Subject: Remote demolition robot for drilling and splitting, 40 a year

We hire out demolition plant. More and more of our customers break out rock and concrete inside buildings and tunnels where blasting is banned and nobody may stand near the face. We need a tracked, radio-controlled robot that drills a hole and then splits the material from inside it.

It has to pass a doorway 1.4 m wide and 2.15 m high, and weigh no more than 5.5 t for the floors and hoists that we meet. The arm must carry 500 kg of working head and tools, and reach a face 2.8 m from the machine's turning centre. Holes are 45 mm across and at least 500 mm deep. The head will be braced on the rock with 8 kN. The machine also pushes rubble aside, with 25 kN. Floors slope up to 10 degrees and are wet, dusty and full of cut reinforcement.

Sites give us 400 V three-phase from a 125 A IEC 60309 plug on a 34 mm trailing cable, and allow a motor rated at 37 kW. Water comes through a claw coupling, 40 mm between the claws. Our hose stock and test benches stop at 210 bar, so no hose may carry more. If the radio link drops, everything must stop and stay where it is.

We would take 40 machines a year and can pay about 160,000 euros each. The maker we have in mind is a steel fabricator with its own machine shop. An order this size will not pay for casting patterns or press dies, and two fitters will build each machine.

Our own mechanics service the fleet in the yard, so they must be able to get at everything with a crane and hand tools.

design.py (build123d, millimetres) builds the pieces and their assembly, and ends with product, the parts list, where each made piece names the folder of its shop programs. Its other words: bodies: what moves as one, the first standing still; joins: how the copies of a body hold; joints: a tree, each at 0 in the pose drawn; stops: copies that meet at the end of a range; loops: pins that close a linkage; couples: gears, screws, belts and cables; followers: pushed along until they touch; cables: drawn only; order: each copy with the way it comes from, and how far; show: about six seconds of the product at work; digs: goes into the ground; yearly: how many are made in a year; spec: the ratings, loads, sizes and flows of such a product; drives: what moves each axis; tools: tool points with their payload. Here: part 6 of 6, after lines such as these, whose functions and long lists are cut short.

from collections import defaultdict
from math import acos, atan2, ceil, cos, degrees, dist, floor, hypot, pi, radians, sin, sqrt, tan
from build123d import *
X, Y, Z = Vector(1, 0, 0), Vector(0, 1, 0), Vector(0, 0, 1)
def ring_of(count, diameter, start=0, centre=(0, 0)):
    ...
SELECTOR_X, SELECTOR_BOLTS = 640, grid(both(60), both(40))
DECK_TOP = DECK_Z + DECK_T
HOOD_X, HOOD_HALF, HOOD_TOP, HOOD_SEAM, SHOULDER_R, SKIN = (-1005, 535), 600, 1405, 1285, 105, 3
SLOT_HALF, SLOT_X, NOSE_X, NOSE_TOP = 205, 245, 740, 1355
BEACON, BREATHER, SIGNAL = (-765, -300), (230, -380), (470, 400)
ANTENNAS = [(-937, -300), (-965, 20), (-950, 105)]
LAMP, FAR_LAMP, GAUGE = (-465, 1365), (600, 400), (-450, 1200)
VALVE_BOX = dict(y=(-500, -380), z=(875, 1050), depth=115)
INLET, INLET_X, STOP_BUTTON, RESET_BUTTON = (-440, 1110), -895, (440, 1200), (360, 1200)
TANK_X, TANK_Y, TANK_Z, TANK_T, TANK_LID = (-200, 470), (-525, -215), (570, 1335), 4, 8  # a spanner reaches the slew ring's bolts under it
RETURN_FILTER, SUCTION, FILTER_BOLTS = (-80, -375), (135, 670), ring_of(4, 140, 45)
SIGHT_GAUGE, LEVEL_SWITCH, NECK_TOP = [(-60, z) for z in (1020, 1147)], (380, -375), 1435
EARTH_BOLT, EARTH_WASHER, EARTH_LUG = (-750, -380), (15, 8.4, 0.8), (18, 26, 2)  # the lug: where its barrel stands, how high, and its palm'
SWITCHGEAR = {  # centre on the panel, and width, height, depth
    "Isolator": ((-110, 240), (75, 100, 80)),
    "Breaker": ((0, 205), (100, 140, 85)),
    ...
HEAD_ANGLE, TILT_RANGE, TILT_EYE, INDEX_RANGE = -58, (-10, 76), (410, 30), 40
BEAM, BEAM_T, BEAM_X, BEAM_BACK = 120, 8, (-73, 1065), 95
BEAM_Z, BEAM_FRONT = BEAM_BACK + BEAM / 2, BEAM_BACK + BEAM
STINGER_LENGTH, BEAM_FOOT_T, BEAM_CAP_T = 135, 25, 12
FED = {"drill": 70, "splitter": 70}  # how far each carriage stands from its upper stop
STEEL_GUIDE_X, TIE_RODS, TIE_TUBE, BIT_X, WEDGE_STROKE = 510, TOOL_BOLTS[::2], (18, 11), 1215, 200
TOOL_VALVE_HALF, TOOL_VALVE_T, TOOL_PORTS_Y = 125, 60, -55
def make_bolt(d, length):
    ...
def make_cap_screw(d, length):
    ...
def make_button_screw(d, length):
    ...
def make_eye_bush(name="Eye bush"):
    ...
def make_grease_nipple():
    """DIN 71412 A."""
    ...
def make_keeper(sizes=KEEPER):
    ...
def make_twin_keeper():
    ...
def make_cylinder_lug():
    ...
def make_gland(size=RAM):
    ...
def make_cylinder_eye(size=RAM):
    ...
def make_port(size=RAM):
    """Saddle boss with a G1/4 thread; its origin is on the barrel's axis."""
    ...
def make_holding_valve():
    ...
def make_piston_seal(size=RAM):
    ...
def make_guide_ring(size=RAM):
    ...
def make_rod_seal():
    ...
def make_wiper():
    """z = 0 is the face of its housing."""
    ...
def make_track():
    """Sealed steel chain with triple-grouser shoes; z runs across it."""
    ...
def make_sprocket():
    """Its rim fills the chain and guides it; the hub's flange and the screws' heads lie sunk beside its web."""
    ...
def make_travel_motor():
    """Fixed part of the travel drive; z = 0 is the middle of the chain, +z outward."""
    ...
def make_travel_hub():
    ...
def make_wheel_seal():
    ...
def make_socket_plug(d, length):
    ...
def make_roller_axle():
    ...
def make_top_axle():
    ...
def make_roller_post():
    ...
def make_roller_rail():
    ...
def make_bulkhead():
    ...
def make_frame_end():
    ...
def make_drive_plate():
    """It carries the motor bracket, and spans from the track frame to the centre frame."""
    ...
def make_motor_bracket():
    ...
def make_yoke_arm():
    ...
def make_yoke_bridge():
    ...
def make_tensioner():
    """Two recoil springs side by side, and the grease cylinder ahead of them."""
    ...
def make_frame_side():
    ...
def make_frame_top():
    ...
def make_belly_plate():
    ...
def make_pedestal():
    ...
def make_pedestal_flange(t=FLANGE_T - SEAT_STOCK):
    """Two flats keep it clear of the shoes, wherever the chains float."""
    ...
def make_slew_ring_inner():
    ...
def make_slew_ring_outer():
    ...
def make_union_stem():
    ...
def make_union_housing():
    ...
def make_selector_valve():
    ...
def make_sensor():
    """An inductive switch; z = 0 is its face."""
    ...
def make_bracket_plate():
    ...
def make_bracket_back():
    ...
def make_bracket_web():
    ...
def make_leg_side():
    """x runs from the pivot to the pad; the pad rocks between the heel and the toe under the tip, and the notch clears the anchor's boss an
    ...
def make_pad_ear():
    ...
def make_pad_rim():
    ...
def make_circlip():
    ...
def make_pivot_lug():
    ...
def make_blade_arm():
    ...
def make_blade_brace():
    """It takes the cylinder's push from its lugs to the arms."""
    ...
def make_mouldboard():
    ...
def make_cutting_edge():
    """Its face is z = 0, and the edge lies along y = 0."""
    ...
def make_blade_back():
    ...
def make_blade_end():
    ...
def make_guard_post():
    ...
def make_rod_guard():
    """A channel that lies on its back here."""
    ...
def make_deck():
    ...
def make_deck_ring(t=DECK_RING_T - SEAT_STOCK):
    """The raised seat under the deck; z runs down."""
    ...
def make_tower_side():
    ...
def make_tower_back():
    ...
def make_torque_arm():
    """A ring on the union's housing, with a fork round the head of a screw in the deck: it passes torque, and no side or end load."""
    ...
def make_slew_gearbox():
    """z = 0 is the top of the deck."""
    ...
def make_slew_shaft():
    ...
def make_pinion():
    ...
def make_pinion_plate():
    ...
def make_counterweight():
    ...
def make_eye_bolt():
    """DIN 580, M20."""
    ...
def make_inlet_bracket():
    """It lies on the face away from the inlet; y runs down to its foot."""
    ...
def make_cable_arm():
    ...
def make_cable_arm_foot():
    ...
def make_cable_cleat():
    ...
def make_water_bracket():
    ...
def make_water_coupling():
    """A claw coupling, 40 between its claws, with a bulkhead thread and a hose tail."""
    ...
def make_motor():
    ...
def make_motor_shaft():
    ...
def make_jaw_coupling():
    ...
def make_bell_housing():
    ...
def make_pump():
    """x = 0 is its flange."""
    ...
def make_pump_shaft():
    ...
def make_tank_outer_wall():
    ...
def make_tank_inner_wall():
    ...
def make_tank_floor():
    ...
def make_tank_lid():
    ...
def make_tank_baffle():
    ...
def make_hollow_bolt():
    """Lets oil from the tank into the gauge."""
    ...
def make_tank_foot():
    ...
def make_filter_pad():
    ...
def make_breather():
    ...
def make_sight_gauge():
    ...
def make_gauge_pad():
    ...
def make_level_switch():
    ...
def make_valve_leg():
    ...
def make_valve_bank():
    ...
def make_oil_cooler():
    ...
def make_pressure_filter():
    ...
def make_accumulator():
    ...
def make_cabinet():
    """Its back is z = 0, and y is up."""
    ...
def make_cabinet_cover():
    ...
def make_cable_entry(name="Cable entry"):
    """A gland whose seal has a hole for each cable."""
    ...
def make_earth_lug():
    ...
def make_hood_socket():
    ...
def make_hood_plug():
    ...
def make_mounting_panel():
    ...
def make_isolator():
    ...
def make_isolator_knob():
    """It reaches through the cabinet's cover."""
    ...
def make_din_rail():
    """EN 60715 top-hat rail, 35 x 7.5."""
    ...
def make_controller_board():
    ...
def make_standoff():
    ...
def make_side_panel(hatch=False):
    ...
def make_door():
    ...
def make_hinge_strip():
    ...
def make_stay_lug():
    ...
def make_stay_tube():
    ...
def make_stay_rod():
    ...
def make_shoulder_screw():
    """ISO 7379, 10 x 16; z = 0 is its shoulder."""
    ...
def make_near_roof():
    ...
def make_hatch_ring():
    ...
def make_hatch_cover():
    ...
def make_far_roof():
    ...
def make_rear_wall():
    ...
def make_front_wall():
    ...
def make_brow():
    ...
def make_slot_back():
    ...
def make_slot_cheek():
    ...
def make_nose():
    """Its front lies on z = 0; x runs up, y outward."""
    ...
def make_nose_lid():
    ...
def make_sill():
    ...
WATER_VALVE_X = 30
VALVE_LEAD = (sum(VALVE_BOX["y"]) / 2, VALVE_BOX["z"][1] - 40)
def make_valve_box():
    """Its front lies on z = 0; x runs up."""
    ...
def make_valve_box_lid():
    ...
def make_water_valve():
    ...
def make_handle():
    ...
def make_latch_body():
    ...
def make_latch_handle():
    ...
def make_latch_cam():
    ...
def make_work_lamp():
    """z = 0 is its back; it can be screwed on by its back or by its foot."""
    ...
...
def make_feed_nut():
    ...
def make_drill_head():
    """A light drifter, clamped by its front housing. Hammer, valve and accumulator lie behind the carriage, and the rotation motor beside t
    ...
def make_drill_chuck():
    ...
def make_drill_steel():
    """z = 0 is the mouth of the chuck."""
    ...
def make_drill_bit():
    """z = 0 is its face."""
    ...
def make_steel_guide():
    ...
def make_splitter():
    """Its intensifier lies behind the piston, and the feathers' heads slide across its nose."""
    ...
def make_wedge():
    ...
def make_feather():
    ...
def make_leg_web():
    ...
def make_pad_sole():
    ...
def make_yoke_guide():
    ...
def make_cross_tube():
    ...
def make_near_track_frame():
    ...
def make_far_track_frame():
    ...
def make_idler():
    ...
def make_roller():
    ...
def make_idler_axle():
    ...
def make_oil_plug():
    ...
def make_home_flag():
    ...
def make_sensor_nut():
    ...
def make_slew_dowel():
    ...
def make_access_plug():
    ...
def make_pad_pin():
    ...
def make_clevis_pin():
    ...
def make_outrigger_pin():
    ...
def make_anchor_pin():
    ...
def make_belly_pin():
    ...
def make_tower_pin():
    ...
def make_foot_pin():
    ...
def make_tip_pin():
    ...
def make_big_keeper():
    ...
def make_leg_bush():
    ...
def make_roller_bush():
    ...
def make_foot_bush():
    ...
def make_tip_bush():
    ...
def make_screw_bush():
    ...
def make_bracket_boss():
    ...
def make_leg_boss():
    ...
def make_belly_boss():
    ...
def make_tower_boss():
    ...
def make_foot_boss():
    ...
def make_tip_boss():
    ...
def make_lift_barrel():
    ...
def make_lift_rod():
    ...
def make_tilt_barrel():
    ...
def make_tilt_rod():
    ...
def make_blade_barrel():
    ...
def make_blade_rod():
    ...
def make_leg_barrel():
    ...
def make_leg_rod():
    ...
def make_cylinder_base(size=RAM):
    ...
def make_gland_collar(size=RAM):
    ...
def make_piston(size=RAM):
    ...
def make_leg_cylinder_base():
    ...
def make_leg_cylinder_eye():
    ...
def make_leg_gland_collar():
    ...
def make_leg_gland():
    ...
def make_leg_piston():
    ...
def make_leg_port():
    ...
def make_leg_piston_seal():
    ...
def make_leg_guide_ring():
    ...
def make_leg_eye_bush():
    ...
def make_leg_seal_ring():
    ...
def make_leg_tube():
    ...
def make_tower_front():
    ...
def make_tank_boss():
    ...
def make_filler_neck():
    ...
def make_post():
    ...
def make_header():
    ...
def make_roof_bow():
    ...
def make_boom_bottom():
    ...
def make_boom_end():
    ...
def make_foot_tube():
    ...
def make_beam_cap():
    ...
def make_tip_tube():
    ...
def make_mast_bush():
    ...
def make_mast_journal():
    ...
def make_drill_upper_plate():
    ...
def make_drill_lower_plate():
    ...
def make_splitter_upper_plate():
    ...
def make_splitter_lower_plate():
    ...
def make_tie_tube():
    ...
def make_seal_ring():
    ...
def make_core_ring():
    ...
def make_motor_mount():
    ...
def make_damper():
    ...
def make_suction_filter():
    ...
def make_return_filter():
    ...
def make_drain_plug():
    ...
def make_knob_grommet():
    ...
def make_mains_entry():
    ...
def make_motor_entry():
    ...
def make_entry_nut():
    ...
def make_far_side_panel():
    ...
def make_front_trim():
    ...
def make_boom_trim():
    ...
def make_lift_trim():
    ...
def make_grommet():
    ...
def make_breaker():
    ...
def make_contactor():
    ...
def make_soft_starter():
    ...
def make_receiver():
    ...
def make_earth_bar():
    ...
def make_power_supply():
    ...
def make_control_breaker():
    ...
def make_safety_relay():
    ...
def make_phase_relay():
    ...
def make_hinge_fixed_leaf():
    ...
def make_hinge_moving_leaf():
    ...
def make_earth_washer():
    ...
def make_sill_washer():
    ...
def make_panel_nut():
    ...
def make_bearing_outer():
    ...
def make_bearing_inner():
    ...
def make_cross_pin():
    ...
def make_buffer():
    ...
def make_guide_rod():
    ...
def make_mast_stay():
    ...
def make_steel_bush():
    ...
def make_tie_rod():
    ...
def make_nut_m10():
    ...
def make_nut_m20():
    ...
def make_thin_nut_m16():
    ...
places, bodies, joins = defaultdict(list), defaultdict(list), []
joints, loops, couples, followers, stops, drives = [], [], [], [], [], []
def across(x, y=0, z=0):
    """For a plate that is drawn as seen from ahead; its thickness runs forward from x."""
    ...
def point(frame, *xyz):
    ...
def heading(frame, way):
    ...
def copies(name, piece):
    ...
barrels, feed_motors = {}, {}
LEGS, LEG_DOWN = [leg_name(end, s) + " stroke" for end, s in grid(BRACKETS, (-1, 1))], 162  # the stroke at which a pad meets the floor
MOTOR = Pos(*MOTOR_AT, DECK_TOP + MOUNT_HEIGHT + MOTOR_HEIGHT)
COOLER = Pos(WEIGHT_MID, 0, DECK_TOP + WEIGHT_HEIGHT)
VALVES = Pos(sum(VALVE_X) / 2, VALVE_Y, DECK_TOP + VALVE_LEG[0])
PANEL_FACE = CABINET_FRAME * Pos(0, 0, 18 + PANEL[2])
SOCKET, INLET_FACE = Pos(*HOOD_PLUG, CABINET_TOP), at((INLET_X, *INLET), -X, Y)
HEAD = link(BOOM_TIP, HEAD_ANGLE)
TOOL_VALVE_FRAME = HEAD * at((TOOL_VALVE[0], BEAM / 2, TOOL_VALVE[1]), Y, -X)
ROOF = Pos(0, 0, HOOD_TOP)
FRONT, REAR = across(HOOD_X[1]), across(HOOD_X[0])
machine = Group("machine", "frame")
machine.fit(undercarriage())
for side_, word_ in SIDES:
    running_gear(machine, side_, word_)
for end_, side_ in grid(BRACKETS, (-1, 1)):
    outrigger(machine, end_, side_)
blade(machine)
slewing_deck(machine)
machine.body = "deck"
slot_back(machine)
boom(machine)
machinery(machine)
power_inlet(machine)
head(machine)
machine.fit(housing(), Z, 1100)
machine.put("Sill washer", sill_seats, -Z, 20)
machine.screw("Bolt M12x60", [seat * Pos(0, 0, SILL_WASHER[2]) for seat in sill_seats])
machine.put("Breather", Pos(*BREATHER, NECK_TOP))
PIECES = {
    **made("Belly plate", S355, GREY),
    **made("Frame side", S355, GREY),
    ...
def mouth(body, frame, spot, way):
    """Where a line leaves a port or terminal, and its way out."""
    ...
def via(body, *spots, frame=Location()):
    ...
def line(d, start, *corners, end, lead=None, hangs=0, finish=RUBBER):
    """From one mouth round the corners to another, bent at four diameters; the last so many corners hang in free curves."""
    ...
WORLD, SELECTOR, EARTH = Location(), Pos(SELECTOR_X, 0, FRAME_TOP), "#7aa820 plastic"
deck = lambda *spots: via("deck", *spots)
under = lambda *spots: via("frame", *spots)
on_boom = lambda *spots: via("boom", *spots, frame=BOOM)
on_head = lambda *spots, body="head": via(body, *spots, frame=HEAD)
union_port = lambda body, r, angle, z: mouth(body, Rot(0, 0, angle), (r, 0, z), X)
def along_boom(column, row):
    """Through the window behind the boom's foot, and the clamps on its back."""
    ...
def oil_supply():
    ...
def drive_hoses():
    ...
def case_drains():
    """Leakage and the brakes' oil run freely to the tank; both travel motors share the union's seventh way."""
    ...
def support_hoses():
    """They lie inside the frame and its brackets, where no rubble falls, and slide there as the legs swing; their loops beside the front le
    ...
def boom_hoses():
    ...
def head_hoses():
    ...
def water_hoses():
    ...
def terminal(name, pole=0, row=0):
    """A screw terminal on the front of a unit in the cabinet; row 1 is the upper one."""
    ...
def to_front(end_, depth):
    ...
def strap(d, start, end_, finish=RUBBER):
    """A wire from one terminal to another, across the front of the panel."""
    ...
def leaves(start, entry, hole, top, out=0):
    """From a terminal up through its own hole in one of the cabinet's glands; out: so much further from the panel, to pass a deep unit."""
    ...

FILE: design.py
def control_terminal(name, y):
    """A small terminal on the face of the contactor or the soft starter."""
    (x, middle), (_, _, depth) = SWITCHGEAR[name]
    return mouth("deck", PANEL_FACE, (x, middle + y, depth), Z)


def power_wiring():
    to_inlet = lambda start, hole, core, **look: line(9, *leaves(start, "Mains entry", hole, 1335 + core[1]), *deck((-770 + core[1], INLET[0] + core[0], 1335 + core[1])),
                                                      end=mouth("deck", across(INLET_X, *INLET), (*core, 50), Z), lead=78 + core[1], **look)
    to_motor = lambda start, hole, lane, **look: line(9, *leaves(start, "Motor entry", hole, 1382, 22), *deck(*[(-560 + lane, 325 - lane, z) for z in (1382, 1070)]), end=mouth("deck", MOTOR, (-310, -lane, 280), -X), **look)
    cores = ring_of(4, 30, 18)
    for k, pole in enumerate((-1, 0, 1)):
        to_inlet(terminal("Isolator", pole, 1), k, cores[k])
        for upper, lower in (("Isolator", "Breaker"), ("Breaker", "Contactor"), ("Contactor", "Soft starter")):
            strap(9, terminal(upper, pole, -1), terminal(lower, pole, 1))
        to_motor(terminal("Soft starter", pole, -1), k, (15, -5, -15)[k])
    to_inlet(terminal("Earth bar", -1, 1), 3, cores[3], finish=EARTH)
    to_motor(terminal("Earth bar", 0, 1), 3, 5, finish=EARTH)
    for pole, hole, place in zip((-1, 0), (5, 4), places["Earth lug"]):
        barrel = mouth("deck", place, (EARTH_LUG[0], 0, EARTH_LUG[1]), Z)
        line(9, *leaves(terminal("Earth bar", pole, -1), "Mains entry", hole, 1320), *deck((barrel[1].X, barrel[1].Y, 1320)), end=barrel, lead=30, finish=EARTH)
    strap(5, terminal("Earth bar", 1, -1), terminal("Power supply", 1, 1), EARTH)
    strap(6, terminal("Breaker", 1, -1), terminal("Control breaker", 0, 1))
    for name, pole in (("Power supply", -1), ("Phase relay", 1)):
        strap(6, terminal("Control breaker", pole, -1), terminal(name, 0, 1))
    strap(5, terminal("Power supply", -1, -1), terminal("J1"))
    strap(5, terminal("Receiver", 0, 1), terminal("J3"))


def safety_wiring():
    """The stop and reset buttons reach the safety relay through the hood's plug."""
    relay = lambda pole, row: terminal("Safety relay", pole, row)
    strap(5, terminal("J19"), relay(-1, -1))  # the relay's own supply
    strap(5, terminal("Receiver", -1, 1), relay(1, 0.7))  # the radio's two stop relays, each in series with a contact of the stop button
    strap(3, terminal("Phase relay", 0, -1), relay(1, -0.7))  # in the first channel
    strap(3, terminal("Receiver", 1, 1), relay(-1, 0.7))  # the radio's start relay, beside the reset button
    strap(3, control_terminal("Contactor", 30), relay(-1, 0.4))  # mirror contact, in series with the reset
    strap(5, relay(1, -1), terminal("J2"))  # first contact: the SAFE rail
    strap(3, relay(-1, -0.7), control_terminal("Soft starter", 30))  # second contact: the soft starter's enable
    strap(5, terminal("J17"), control_terminal("Contactor", 0))  # coil, through the overload relay
    strap(3, control_terminal("Contactor", -30), control_terminal("Soft starter", 0))  # the closed contactor starts the ramp


def hood_wiring():
    """Everything on the housing hangs on one plug under a hatch."""
    under_roof = lambda spot, reach=18: mouth("deck", ROOF, (*spot, -reach), -Z)
    forward = lambda y: deck((-330, -270, 1320), (-260, y, 1352), (440, y, 1352))
    over = lambda x, y: deck((x, -270, 1320), (x, -160, 1320), (x, -120, 1385), (x, y, 1385))
    harness = [
        (terminal("Receiver", -1, -1), deck((-600, -290, 1320), (*ANTENNAS[0], 1320)), under_roof(ANTENNAS[0])),
        (terminal("J10"), deck((-600, -282, 1320), (*BEACON, 1335)), under_roof(BEACON, 0)),
        (terminal("Receiver", 0, -1), deck((-600, -274, 1320), (-965, -274, 1320)), under_roof(ANTENNAS[1])),
        (terminal("Receiver", 1, -1), deck((-600, -266, 1320), (-950, -266, 1320)), under_roof(ANTENNAS[2])),
        (terminal("Safety relay", -1, 1), over(-480, 360) + deck((-660, 360, 1360), (-800, 360, 1360)), mouth("deck", REAR, (*RESET_BUTTON, 50), Z)),
        (terminal("Safety relay", 1, 1), over(-470, 400) + deck((-660, 400, 1360), (-800, 440, 1360)), mouth("deck", REAR, (*STOP_BUTTON, 50), Z)),
        (terminal("J9"), over(-460, 400) + deck((100, 400, 1362), (440, 400, 1362), (480, 400, 1150), (590, 400, 1150)), mouth("deck", WORLD, (FAR_LAMP[0] - 10, FAR_LAMP[1], NOSE_TOP), -Z)),
        (terminal("J11"), over(-450, 380) + deck((100, 380, 1355), (440, 380, 1355)), under_roof(SIGNAL)),
        (terminal("J8"), forward(-480), mouth("deck", FRONT, (LAMP[0], LAMP[1] - 22, 0), -Z)),
        (terminal("J12"), forward(-495) + deck((500, -495, 1352), (500, -495, 1010), (500, *VALVE_LEAD), (550, *VALVE_LEAD)),
         mouth("deck", WORLD, (HOOD_X[1] + WATER_VALVE_X, VALVE_BOX["y"][0] + SKIN + 75, VALVE_BOX["z"][0] + 107), Z)),
    ]
    for (start, corners, end_), x in zip(harness, range(-45, 46, 10)):
        line(6, start, to_front(start, 150), *via("deck", (x, -98, -42), frame=SOCKET), end=mouth("deck", SOCKET, (x, 0, -10), -Z), lead=32)
        line(6, mouth("deck", SOCKET, (x, 21.5, 75), Y), *corners, end=end_, lead=28)


def deck_wiring():
    sensor_lead = lambda body, k: mouth(body, places["Sensor"][k], (0, 0, 65), Z)
    harness = [
        ("J14", deck((-240, -455, 1365)), mouth("deck", Pos(*RETURN_FILTER, TANK_Z[1]), (0, -52, 32), -Y)),
        ("J5", deck((-230, -180, 1290), (-70, -180, 1290), (-75, -130, 700), (-85, 0, 640)), union_port("deck", 39, 180, DECK_TOP + 50)),
        ("J6", deck((-330, -190, 1305), (-170, HOSE_Y[2], 1347)) + along_boom(2, 1) + on_boom((1080, 50, 150), (1250, 140, 30), (1340, 150, -180)) + on_head((150, 215, -10)),
         mouth("head", TOOL_VALVE_FRAME, (90, -35, TOOL_VALVE_T + 45), Z)),
        ("J4", deck((-400, -200, 1290), (-400, -170, 1000)), mouth("deck", VALVES, (110, -42, 80), -Y)),
        ("J15", deck((-395, -300, 1290), (-420, -150, 1270), (-420, 280, 1270)), mouth("deck", MOTOR, (-310, -45, 280), -X)),
        ("J7", deck((-405, -290, 1275), (-600, -190, 1275), (-720, -130, 1275)), mouth("deck", COOLER, (130, 0, 148), X)),
        ("J18", deck((-240, -190, 1280), (-20, -190, 1280), (-20, -150, 700)), sensor_lead("deck", -1)),
        ("J13", deck((-240, -465, 1352), (300, -465, 1352)), mouth("deck", Pos(*LEVEL_SWITCH, TANK_Z[1]), (0, -18, 25), -Y)),
    ]
    for hole, (plug, corners, end_) in enumerate(harness):
        line(6, *leaves(terminal(plug), "Cable entry", hole, 1310), *corners, end=end_)
    line(6, union_port("frame", 48, 0, 287), end=mouth("frame", SELECTOR, (-80, 0, -18), -X))
    for k in range(len(LEGS)):
        start = sensor_lead("frame", k)
        x, y = 40 * start[2].X, start[1].Y
        line(5, start, *under((SELECTOR_X - 1.5 * x, y, 235), (SELECTOR_X - x, 0.8 * y, 205)), end=mouth("frame", SELECTOR, (-x, y / 3, -75), -Z), lead=25)


# Supply: 400 V, 3 phases, 66 A from the inlet, through isolator and 100 A breaker. A 3 to 6 mm cable holds all the cores of its load, and most plugs, lugs and hose ends are left out
#   400 V: contactor with overload relay -> soft starter -> motor, 4 x 16 mm2; breaker -> 6 A control breaker -> phase relay, and the 24 V 20 A supply
#   Earth: inlet -> earth bar on the cabinet's panel -> motor, deck, housing and supply, each by its own wire
#   24 V: supply -> board J1 (17 A); each branch has a fuse of its own on the board, 2 to 7.5 A; J19 feeds the safety relay
#   Stop: stop button and the receiver's stop relays (they open at the transmitter's stop, and when the radio is lost) in both channels, and the phase relay -> safety relay
#     -> J2, the SAFE rail (8 A) for all valves and the contactor's coil; and -> the soft starter's enable
#   Start: after a stop or a power cut the safety relay stays open until the reset button or the radio's start key is pressed and let go, with the contactor open.
#     The motor then waits for the radio's motor command: the board closes the contactor at J17, and drops it on low or hot oil, or a hot motor
#   CAN with 24 V: J3 receiver (three antennas), J4 valve bank (3 A: slew, tracks, supports, lift, tilt, splitter, tool supply; pressure sensor),
#     J5 slip ring -> selector (1 A: four legs, blade; it reads the four leg sensors), J6 tool valve (3 A: index, two feeds, percussion, rotation)
#   Low-side switches: J7 fan 5 A, J8 and J9 work lamps 1.5 A, J10 beacon, J11 signal light, J12 water valve, J17 contactor coil
#   Inputs: J13 level switch, J14 filter switch, J15 motor thermistors, J18 deck pointing ahead
#     The level switch needs no supply: its two closed contacts hold J13 low against the pull-up. Low oil, hot oil or a broken wire lets it rise, and stops the motor
#   The deck slews only while all four legs are sensed down, and a leg folds only while the deck points ahead.
#   The brakes of slew and tracks are sprung, and oil lets them go; a load-holding valve on each of the seven cylinders holds it.
cables = []
for lay in (oil_supply, drive_hoses, case_drains, support_hoses, boom_hoses, head_hoses, water_hoses, power_wiring, safety_wiring, hood_wiring, deck_wiring):
    lay()


if __name__ == "__main__":
    assembly = Compound(children=[
        *copies("Belly plate", make_belly_plate()),  # Belly plate
        *copies("Frame side", make_frame_side()),  # Frame side
        *copies("Bracket web", make_bracket_web()),  # Bracket web
        *copies("Bulkhead", make_bulkhead()),  # Bulkhead
        *copies("Frame end", make_frame_end()),  # Frame end
        *copies("Drive plate", make_drive_plate()),  # Drive plate
        *copies("Leg web", make_leg_web()),  # Leg web
        *copies("Pad sole", make_pad_sole()),  # Pad sole
        *copies("Pad rim", make_pad_rim()),  # Pad rim
        *copies("Blade end", make_blade_end()),  # Blade end
        *copies("Yoke guide", make_yoke_guide()),  # Yoke guide
        *copies("Frame top", make_frame_top()),  # Frame top
        *copies("Cross tube", make_cross_tube()),  # Cross tube
        *copies("Pedestal", make_pedestal()),  # Pedestal
        *copies("Pedestal flange", make_pedestal_flange()),  # Pedestal flange
        *copies("Bracket plate", make_bracket_plate()),  # Bracket plate
        *copies("Bracket back", make_bracket_back()),  # Bracket back
        *copies("Home flag", make_home_flag()),  # Home flag
        *copies("Cylinder lug", make_cylinder_lug()),  # Cylinder lug
        *copies("Pivot lug", make_pivot_lug()),  # Pivot lug
        *copies("Near track frame", make_near_track_frame()),  # Near track frame
        *copies("Far track frame", make_far_track_frame()),  # Far track frame
        *copies("Roller rail", make_roller_rail()),  # Roller rail

        *copies("Motor bracket", make_motor_bracket()),  # Motor bracket
        *copies("Roller post", make_roller_post()),  # Roller post
        *copies("Yoke bridge", make_yoke_bridge()),  # Yoke bridge
        *copies("Yoke arm", make_yoke_arm()),  # Yoke arm
        *copies("Idler", make_idler()),  # Idler
        *copies("Roller", make_roller()),  # Roller
        *copies("Idler axle", make_idler_axle()),  # Idler axle
        *copies("Roller axle", make_roller_axle()),  # Roller axle
        *copies("Top axle", make_top_axle()),  # Top axle
        *copies("Sprocket", make_sprocket()),  # Sprocket
        *copies("Leg side", make_leg_side()),  # Leg side
        *copies("Leg tube", make_leg_tube()),  # Leg tube
        *copies("Pad ear", make_pad_ear()),  # Pad ear
        *copies("Pad pin", make_pad_pin()),  # Pad pin
        *copies("Blade back", make_blade_back()),  # Blade back
        *copies("Mouldboard", make_mouldboard()),  # Mouldboard
        *copies("Cutting edge", make_cutting_edge()),  # Cutting edge
        *copies("Blade arm", make_blade_arm()),  # Blade arm
        *copies("Blade brace", make_blade_brace()),  # Blade brace
        *copies("Guard post", make_guard_post()),  # Guard post
        *copies("Rod guard", make_rod_guard()),  # Rod guard
        *copies("Clevis pin", make_clevis_pin()),  # Clevis pin
        *copies("Outrigger pin", make_outrigger_pin()),  # Outrigger pin
        *copies("Anchor pin", make_anchor_pin()),  # Anchor pin
        *copies("Belly pin", make_belly_pin()),  # Belly pin
        *copies("Tower pin", make_tower_pin()),  # Tower pin
        *copies("Foot pin", make_foot_pin()),  # Foot pin
        *copies("Tip pin", make_tip_pin()),  # Tip pin
        *copies("Keeper", make_keeper()),  # Keeper
        *copies("Big keeper", make_big_keeper()),  # Big keeper
        *copies("Twin keeper", make_twin_keeper()),  # Twin keeper
        *copies("Eye bush", make_eye_bush()),  # Eye bush
        *copies("Leg eye bush", make_leg_eye_bush()),  # Leg eye bush
        *copies("Leg bush", make_leg_bush()),  # Leg bush
        *copies("Roller bush", make_roller_bush()),  # Roller bush
        *copies("Foot bush", make_foot_bush()),  # Foot bush
        *copies("Tip bush", make_tip_bush()),  # Tip bush
        *copies("Screw bush", make_screw_bush()),  # Screw bush
        *copies("Steel bush", make_steel_bush()),  # Steel bush
        *copies("Guide bush", make_guide_bush()),  # Guide bush
        *copies("Bracket boss", make_bracket_boss()),  # Bracket boss
        *copies("Leg boss", make_leg_boss()),  # Leg boss
        *copies("Belly boss", make_belly_boss()),  # Belly boss
        *copies("Tower boss", make_tower_boss()),  # Tower boss
        *copies("Foot boss", make_foot_boss()),  # Foot boss
        *copies("Tip boss", make_tip_boss()),  # Tip boss
        *copies("Lift barrel", make_lift_barrel()),  # Lift barrel
        *copies("Lift rod", make_lift_rod()),  # Lift rod
        *copies("Tilt barrel", make_tilt_barrel()),  # Tilt barrel
        *copies("Tilt rod", make_tilt_rod()),  # Tilt rod
        *copies("Blade barrel", make_blade_barrel()),  # Blade barrel
        *copies("Blade rod", make_blade_rod()),  # Blade rod
        *copies("Leg barrel", make_leg_barrel()),  # Leg barrel
        *copies("Leg rod", make_leg_rod()),  # Leg rod
        *copies("Cylinder base", make_cylinder_base()),  # Cylinder base
        *copies("Cylinder eye", make_cylinder_eye()),  # Cylinder eye
        *copies("Gland collar", make_gland_collar()),  # Gland collar
        *copies("Gland", make_gland()),  # Gland
        *copies("Piston", make_piston()),  # Piston
        *copies("Leg cylinder base", make_leg_cylinder_base()),  # Leg cylinder base
        *copies("Leg cylinder eye", make_leg_cylinder_eye()),  # Leg cylinder eye
        *copies("Leg gland collar", make_leg_gland_collar()),  # Leg gland collar
        *copies("Leg gland", make_leg_gland()),  # Leg gland
        *copies("Leg piston", make_leg_piston()),  # Leg piston
        *copies("Deck", make_deck()),  # Deck
        *copies("Deck ring", make_deck_ring()),  # Deck ring
        *copies("Tower side", make_tower_side()),  # Tower side
        *copies("Tower front", make_tower_front()),  # Tower front
        *copies("Tower back", make_tower_back()),  # Tower back
        *copies("Water bracket", make_water_bracket()),  # Water bracket
        *copies("Torque arm", make_torque_arm()),  # Torque arm
        *copies("Pinion", make_pinion()),  # Pinion
        *copies("Pinion plate", make_pinion_plate()),  # Pinion plate
        *copies("Counterweight", make_counterweight()),  # Counterweight
        *copies("Inlet bracket", make_inlet_bracket()),  # Inlet bracket
        *copies("Cable arm", make_cable_arm()),  # Cable arm
        *copies("Cable arm foot", make_cable_arm_foot()),  # Cable arm foot
        *copies("Tank floor", make_tank_floor()),  # Tank floor
        *copies("Tank outer wall", make_tank_outer_wall()),  # Tank outer wall
        *copies("Gauge pad", make_gauge_pad()),  # Gauge pad
        *copies("Tank inner wall", make_tank_inner_wall()),  # Tank inner wall
        *copies("Tank baffle", make_tank_baffle()),  # Tank baffle
        *copies("Tank lid", make_tank_lid()),  # Tank lid
        *copies("Tank foot", make_tank_foot()),  # Tank foot
        *copies("Filter pad", make_filter_pad()),  # Filter pad
        *copies("Tank boss", make_tank_boss()),  # Tank boss
        *copies("Filler neck", make_filler_neck()),  # Filler neck
        *copies("Valve leg", make_valve_leg()),  # Valve leg
        *copies("Mounting panel", make_mounting_panel()),  # Mounting panel
        *copies("Controller board", make_controller_board()),  # Controller board
        *copies("Side panel", make_side_panel()),  # Side panel
        *copies("Far side panel", make_far_side_panel()),  # Far side panel
        *copies("Door", make_door()),  # Door
        *copies("Rear wall", make_rear_wall()),  # Rear wall
        *copies("Front wall", make_front_wall()),  # Front wall
        *copies("Brow", make_brow()),  # Brow
        *copies("Slot back", make_slot_back()),  # Slot back
        *copies("Slot cheek", make_slot_cheek()),  # Slot cheek
        *copies("Nose lid", make_nose_lid()),  # Nose lid
        *copies("Valve box lid", make_valve_box_lid()),  # Valve box lid
        *copies("Near roof", make_near_roof()),  # Near roof
        *copies("Far roof", make_far_roof()),  # Far roof
        *copies("Nose", make_nose()),  # Nose
        *copies("Valve box", make_valve_box()),  # Valve box
        *copies("Hatch ring", make_hatch_ring()),  # Hatch ring
        *copies("Hatch cover", make_hatch_cover()),  # Hatch cover
        *copies("Hinge strip", make_hinge_strip()),  # Hinge strip
        *copies("Stay lug", make_stay_lug()),  # Stay lug
        *copies("Lifting boss", make_tank_boss()),  # Lifting boss
        *copies("Sill", make_sill()),  # Sill
        *copies("Post", make_post()),  # Post
        *copies("Header", make_header()),  # Header
        *copies("Roof bow", make_roof_bow()),  # Roof bow
        *copies("Handle", make_handle()),  # Handle
        *copies("Latch cam", make_latch_cam()),  # Latch cam
        *copies("Near boom side", make_near_boom_side()),  # Near boom side
        *copies("Far boom side", make_far_boom_side()),  # Far boom side
        *copies("Boom top", make_boom_top()),  # Boom top
        *copies("Boom bottom", make_boom_bottom()),  # Boom bottom
        *copies("Boom end", make_boom_end()),  # Boom end
        *copies("Foot tube", make_foot_tube()),  # Foot tube
        *copies("Beam", make_beam()),  # Beam
        *copies("Beam cap", make_beam_cap()),  # Beam cap
        *copies("Beam foot", make_beam_foot()),  # Beam foot
        *copies("Stinger", make_stinger()),  # Stinger
        *copies("Head lug", make_head_lug()),  # Head lug
        *copies("Tip tube", make_tip_tube()),  # Tip tube
        *copies("Tilt lug", make_tilt_lug()),  # Tilt lug
        *copies("Index bracket", make_index_bracket()),  # Index bracket
        *copies("Foot bracket", make_foot_bracket()),  # Foot bracket
        *copies("Stop lug", make_stop_lug()),  # Stop lug
        *copies("Mast bush", make_mast_bush()),  # Mast bush
        *copies("Mast journal", make_mast_journal()),  # Mast journal
        *copies("Pipe stay", make_pipe_stay()),  # Pipe stay
        *copies("Water pipe", make_water_pipe()),  # Water pipe
        *copies("Spray cheek", make_spray_cheek()),  # Spray cheek
        *copies("Head plate", make_head_plate()),  # Head plate
        *copies("Foot plate", make_foot_plate()),  # Foot plate
        *copies("Guide rod", make_guide_rod()),  # Guide rod
        *copies("Carriage post", make_carriage_post()),  # Carriage post
        *copies("Slot post", make_carriage_post()),  # Slot post
        *copies("Mast stay", make_mast_stay()),  # Mast stay
        *copies("Drill upper plate", make_drill_upper_plate()),  # Drill upper plate
        *copies("Drill lower plate", make_drill_lower_plate()),  # Drill lower plate
        *copies("Splitter upper plate", make_splitter_upper_plate()),  # Splitter upper plate
        *copies("Splitter lower plate", make_splitter_lower_plate()),  # Splitter lower plate
        *copies("Lantern", make_lantern()),  # Lantern
        *copies("Coupling", make_coupling()),  # Coupling
        *copies("Tie tube", make_tie_tube()),  # Tie tube
        *copies("Steel guide", make_steel_guide()),  # Steel guide
        *copies("Track", make_track()),  # Track
        *copies("Travel motor", make_travel_motor()),  # Travel motor
        *copies("Travel hub", make_travel_hub()),  # Travel hub
        *copies("Tensioner", make_tensioner()),  # Tensioner
        *copies("Wheel seal", make_wheel_seal()),  # Wheel seal
        *copies("Oil plug", make_oil_plug()),  # Oil plug
        *copies("Sensor", make_sensor()),  # Sensor
        *copies("Sensor nut", make_sensor_nut()),  # Sensor nut
        *copies("Circlip", make_circlip()),  # Circlip
        *copies("Port", make_port()),  # Port
        *copies("Leg port", make_leg_port()),  # Leg port
        *copies("Holding valve", make_holding_valve()),  # Holding valve
        *copies("Seal ring", make_seal_ring()),  # Seal ring
        *copies("Leg seal ring", make_leg_seal_ring()),  # Leg seal ring
        *copies("Piston seal", make_piston_seal()),  # Piston seal
        *copies("Leg piston seal", make_leg_piston_seal()),  # Leg piston seal
        *copies("Guide ring", make_guide_ring()),  # Guide ring
        *copies("Leg guide ring", make_leg_guide_ring()),  # Leg guide ring
        *copies("Core ring", make_core_ring()),  # Core ring
        *copies("Grease nipple", make_grease_nipple()),  # Grease nipple
        *copies("Rod seal", make_rod_seal()),  # Rod seal
        *copies("Wiper", make_wiper()),  # Wiper
        *copies("Selector valve", make_selector_valve()),  # Selector valve
        *copies("Union stem", make_union_stem()),  # Union stem
        *copies("Union housing", make_union_housing()),  # Union housing
        *copies("Slew ring inner", make_slew_ring_inner()),  # Slew ring inner
        *copies("Slew ring outer", make_slew_ring_outer()),  # Slew ring outer
        *copies("Slew dowel", make_slew_dowel()),  # Slew dowel
        *copies("Access plug", make_access_plug()),  # Access plug
        *copies("Eye bolt", make_eye_bolt()),  # Eye bolt
        *copies("Cable cleat", make_cable_cleat()),  # Cable cleat
        *copies("Water coupling", make_water_coupling()),  # Water coupling
        *copies("Slew gearbox", make_slew_gearbox()),  # Slew gearbox
        *copies("Slew shaft", make_slew_shaft()),  # Slew shaft
        *copies("Motor", make_motor()),  # Motor
        *copies("Motor shaft", make_motor_shaft()),  # Motor shaft
        *copies("Jaw coupling", make_jaw_coupling()),  # Jaw coupling
        *copies("Bell housing", make_bell_housing()),  # Bell housing
        *copies("Pump", make_pump()),  # Pump
        *copies("Pump shaft", make_pump_shaft()),  # Pump shaft
        *copies("Motor mount", make_motor_mount()),  # Motor mount
        *copies("Damper", make_damper()),  # Damper
        *copies("Suction filter", make_suction_filter()),  # Suction filter
        *copies("Return filter", make_return_filter()),  # Return filter
        *copies("Breather", make_breather()),  # Breather
        *copies("Sight gauge", make_sight_gauge()),  # Sight gauge
        *copies("Hollow bolt", make_hollow_bolt()),  # Hollow bolt
        *copies("Drain plug", make_drain_plug()),  # Drain plug
        *copies("Level switch", make_level_switch()),  # Level switch
        *copies("Valve bank", make_valve_bank()),  # Valve bank
        *copies("Oil cooler", make_oil_cooler()),  # Oil cooler
        *copies("Pressure filter", make_pressure_filter()),  # Pressure filter
        *copies("Accumulator", make_accumulator()),  # Accumulator
        *copies("Cabinet", make_cabinet()),  # Cabinet
        *copies("Mains entry", make_mains_entry()),  # Mains entry
        *copies("Motor entry", make_motor_entry()),  # Motor entry
        *copies("Cable entry", make_cable_entry()),  # Cable entry
        *copies("Entry nut", make_entry_nut()),  # Entry nut
        *copies("Hood socket", make_hood_socket()),  # Hood socket
        *copies("Hood plug", make_hood_plug()),  # Hood plug
        *copies("Knob grommet", make_knob_grommet()),  # Knob grommet
        *copies("Front trim", make_front_trim()),  # Front trim
        *copies("Boom trim", make_boom_trim()),  # Boom trim
        *copies("Lift trim", make_lift_trim()),  # Lift trim
        *copies("Grommet", make_grommet()),  # Grommet
        *copies("Cabinet cover", make_cabinet_cover()),  # Cabinet cover
        *copies("Breaker", make_breaker()),  # Breaker
        *copies("Contactor", make_contactor()),  # Contactor
        *copies("Soft starter", make_soft_starter()),  # Soft starter
        *copies("Receiver", make_receiver()),  # Receiver
        *copies("Isolator", make_isolator()),  # Isolator
        *copies("Isolator knob", make_isolator_knob()),  # Isolator knob
        *copies("Earth bar", make_earth_bar()),  # Earth bar
        *copies("Earth lug", make_earth_lug()),  # Earth lug
        *copies("Earth washer", make_earth_washer()),  # Earth washer
        *copies("DIN rail", make_din_rail()),  # DIN rail
        *copies("Power supply", make_power_supply()),  # Power supply
        *copies("Control breaker", make_control_breaker()),  # Control breaker
        *copies("Safety relay", make_safety_relay()),  # Safety relay
        *copies("Phase relay", make_phase_relay()),  # Phase relay
        *copies("Standoff", make_standoff()),  # Standoff
        *copies("Hinge fixed leaf", make_hinge_fixed_leaf()),  # Hinge fixed leaf
        *copies("Hinge moving leaf", make_hinge_moving_leaf()),  # Hinge moving leaf
        *copies("Stay tube", make_stay_tube()),  # Stay tube
        *copies("Stay rod", make_stay_rod()),  # Stay rod
        *copies("Shoulder screw", make_shoulder_screw()),  # Shoulder screw
        *copies("Latch body", make_latch_body()),  # Latch body
        *copies("Latch handle", make_latch_handle()),  # Latch handle
        *copies("Panel nut", make_panel_nut()),  # Panel nut
        *copies("Work lamp", make_work_lamp()),  # Work lamp
        *copies("Beacon", make_beacon()),  # Beacon
        *copies("Antenna", make_antenna()),  # Antenna
        *copies("Signal light", make_signal_light()),  # Signal light
        *copies("Pressure gauge", make_pressure_gauge()),  # Pressure gauge
        *copies("Water valve", make_water_valve()),  # Water valve
        *copies("Power inlet", make_power_inlet()),  # Power inlet
        *copies("Stop button", make_stop_button()),  # Stop button
        *copies("Reset button", make_reset_button()),  # Reset button
        *copies("Hose clamp", make_hose_clamp()),  # Hose clamp
        *copies("Water tee", make_water_tee()),  # Water tee
        *copies("Ball valve", make_ball_valve()),  # Ball valve
        *copies("Spray bar", make_spray_bar()),  # Spray bar
        *copies("Water strainer", make_water_strainer()),  # Water strainer
        *copies("Tool valve", make_tool_valve()),  # Tool valve
        *copies("Index actuator", make_index_actuator()),  # Index actuator
        *copies("Index shaft", make_index_shaft()),  # Index shaft
        *copies("Feed motor", make_feed_motor()),  # Feed motor
        *copies("Hose elbow", make_hose_elbow()),  # Hose elbow
        *copies("Feed motor shaft", make_feed_motor_shaft()),  # Feed motor shaft
        *copies("Feed screw", make_feed_screw()),  # Feed screw
        *copies("Feed nut", make_feed_nut()),  # Feed nut
        *copies("Bearing outer", make_bearing_outer()),  # Bearing outer
        *copies("Bearing inner", make_bearing_inner()),  # Bearing inner
        *copies("Cross pin", make_cross_pin()),  # Cross pin
        *copies("Tool dowel", make_cross_pin()),  # Tool dowel
        *copies("Buffer", make_buffer()),  # Buffer
        *copies("Drill head", make_drill_head()),  # Drill head
        *copies("Drill chuck", make_drill_chuck()),  # Drill chuck
        *copies("Drill steel", make_drill_steel()),  # Drill steel
        *copies("Drill bit", make_drill_bit()),  # Drill bit
        *copies("Splitter", make_splitter()),  # Splitter
        *copies("Wedge", make_wedge()),  # Wedge
        *copies("Feather", make_feather()),  # Feather
        *copies("Sill washer", make_sill_washer()),  # Sill washer
        *copies("Tie rod", make_tie_rod()),  # Tie rod
        *copies("Nut M10", make_nut_m10()),  # Nut M10
        *copies("Nut M20", make_nut_m20()),  # Nut M20
        *copies("Thin nut M16", make_thin_nut_m16()),  # Thin nut M16
        *copies("Bolt M8x16", make_bolt(8, 16)),  # Bolt M8x16
        *copies("Bolt M8x70", make_bolt(8, 70)),  # Bolt M8x70
        *copies("Bolt M10x20", make_bolt(10, 20)),  # Bolt M10x20
        *copies("Bolt M10x25", make_bolt(10, 25)),  # Bolt M10x25
        *copies("Bolt M10x40", make_bolt(10, 40)),  # Bolt M10x40
        *copies("Bolt M10x50", make_bolt(10, 50)),  # Bolt M10x50
        *copies("Bolt M10x70", make_bolt(10, 70)),  # Bolt M10x70
        *copies("Bolt M12x30", make_bolt(12, 30)),  # Bolt M12x30
        *copies("Bolt M12x35", make_bolt(12, 35)),  # Bolt M12x35
        *copies("Bolt M12x45", make_bolt(12, 45)),  # Bolt M12x45
        *copies("Bolt M12x60", make_bolt(12, 60)),  # Bolt M12x60
        *copies("Bolt M16x30", make_bolt(16, 30)),  # Bolt M16x30
        *copies("Bolt M16x40", make_bolt(16, 40)),  # Bolt M16x40
        *copies("Bolt M16x45", make_bolt(16, 45)),  # Bolt M16x45
        *copies("Bolt M16x50", make_bolt(16, 50)),  # Bolt M16x50
        *copies("Bolt M16x65", make_bolt(16, 65)),  # Bolt M16x65
        *copies("Bolt M16x70", make_bolt(16, 70)),  # Bolt M16x70
        *copies("Bolt M16x75", make_bolt(16, 75)),  # Bolt M16x75
        *copies("Bolt M20x70", make_bolt(20, 70)),  # Bolt M20x70
        *copies("Button screw M6x10", make_button_screw(6, 10)),  # Button screw M6x10
        *copies("Button screw M6x12", make_button_screw(6, 12)),  # Button screw M6x12
        *copies("Cap screw M3x6", make_cap_screw(3, 6)),  # Cap screw M3x6
        *copies("Cap screw M4x12", make_cap_screw(4, 12)),  # Cap screw M4x12
        *copies("Cap screw M5x8", make_cap_screw(5, 8)),  # Cap screw M5x8
        *copies("Cap screw M5x10", make_cap_screw(5, 10)),  # Cap screw M5x10
        *copies("Cap screw M6x12", make_cap_screw(6, 12)),  # Cap screw M6x12
        *copies("Cap screw M6x16", make_cap_screw(6, 16)),  # Cap screw M6x16
        *copies("Cap screw M6x25", make_cap_screw(6, 25)),  # Cap screw M6x25
        *copies("Cap screw M8x20", make_cap_screw(8, 20)),  # Cap screw M8x20
        *copies("Cap screw M8x25", make_cap_screw(8, 25)),  # Cap screw M8x25
        *copies("Cap screw M10x16", make_cap_screw(10, 16)),  # Cap screw M10x16
        *copies("Cap screw M10x25", make_cap_screw(10, 25)),  # Cap screw M10x25
        *copies("Cap screw M10x30", make_cap_screw(10, 30)),  # Cap screw M10x30
        *copies("Cap screw M10x45", make_cap_screw(10, 45)),  # Cap screw M10x45
        *copies("Cap screw M16x30", make_cap_screw(16, 30)),  # Cap screw M16x30
        *copies("Cap screw M20x50", make_cap_screw(20, 50)),  # Cap screw M20x50
        *copies("Set screw M10x12", make_socket_plug(10, 12)),  # Set screw M10x12
        *copies("Set screw M16x16", make_socket_plug(16, 16)),  # Set screw M16x16
    ])

LIFT, LIFT_PORTS, _ = barrels["lift"]
product = {
    "name": "Tracked remote demolition robot with drill and splitter head",
    "yearly": 40,
    "pieces": PIECES,
    "bodies": dict(bodies),
    "joins": joins,  # every screw and gland is also set with threadlocker, and every port has a bonded seal
    "joints": joints,
    "loops": loops,
    "couples": couples,
    "followers": followers,
    "stops": stops,
    "drives": drives,
    "cables": cables,
    "order": machine.steps,
    "tools": [{"on": "Beam-1", "at": point(HEAD, BEAM_X[1] + BEAM_FOOT_T + STINGER_LENGTH, 0, BEAM_Z), "payload_kg": 280}],  # with the head itself, a tool of 500 kg
    "digs": ["Stinger-1", "Drill bit-1", "Drill steel-1", "Splitter-1", "Wedge-1", "Feather-1", "Feather-2", "Cutting edge-1"],
    "show": [
        {"move": {"near track": 180, "far track": 180, "pump shaft": 1440, "blade stroke": -22, "lift stroke": 60, "tilt stroke": 170}, "seconds": 1.2},
        {"move": {**dict.fromkeys(LEGS, LEG_DOWN), "blade stroke": 5}, "seconds": 1},
        {"move": {"slew": -30, "lift stroke": -83, "tilt stroke": -18, "index": INDEX_RANGE, "drill feed": -FED["drill"], "splitter feed": -FED["splitter"]}, "seconds": 1.4},
        {"move": {"drill feed": 600, "spindle": 2160}, "seconds": 1.2, "steady": True},
        {"move": {"drill feed": -FED["drill"], "spindle": 2880}, "seconds": 0.6},
        {"move": {"index": -INDEX_RANGE}, "seconds": 0.6},
        {"move": {"splitter feed": 370}, "seconds": 0.7},
        {"move": {"wedge": WEDGE_STROKE}, "seconds": 0.5},
    ],
    "spec": {
        "grams": 4960000, "volts": 400, "watts": 37000,
        "loads": [{"in": "Lift barrel-1", "bar": 210}, {"on": "Stinger-1", "newtons": 8000, "way": heading(HEAD, -X)}, {"on": "Cutting edge-1", "newtons": 25000, "way": [-1, 0, 0]}],
        "flows": [{"of": "oil", "bar": 210, "in": point(LIFT, 50, 0, LIFT_PORTS[1]), "out": point(LIFT, 28, 0, LIFT_PORTS[1] - 40), "bore": 6}],
    },
}
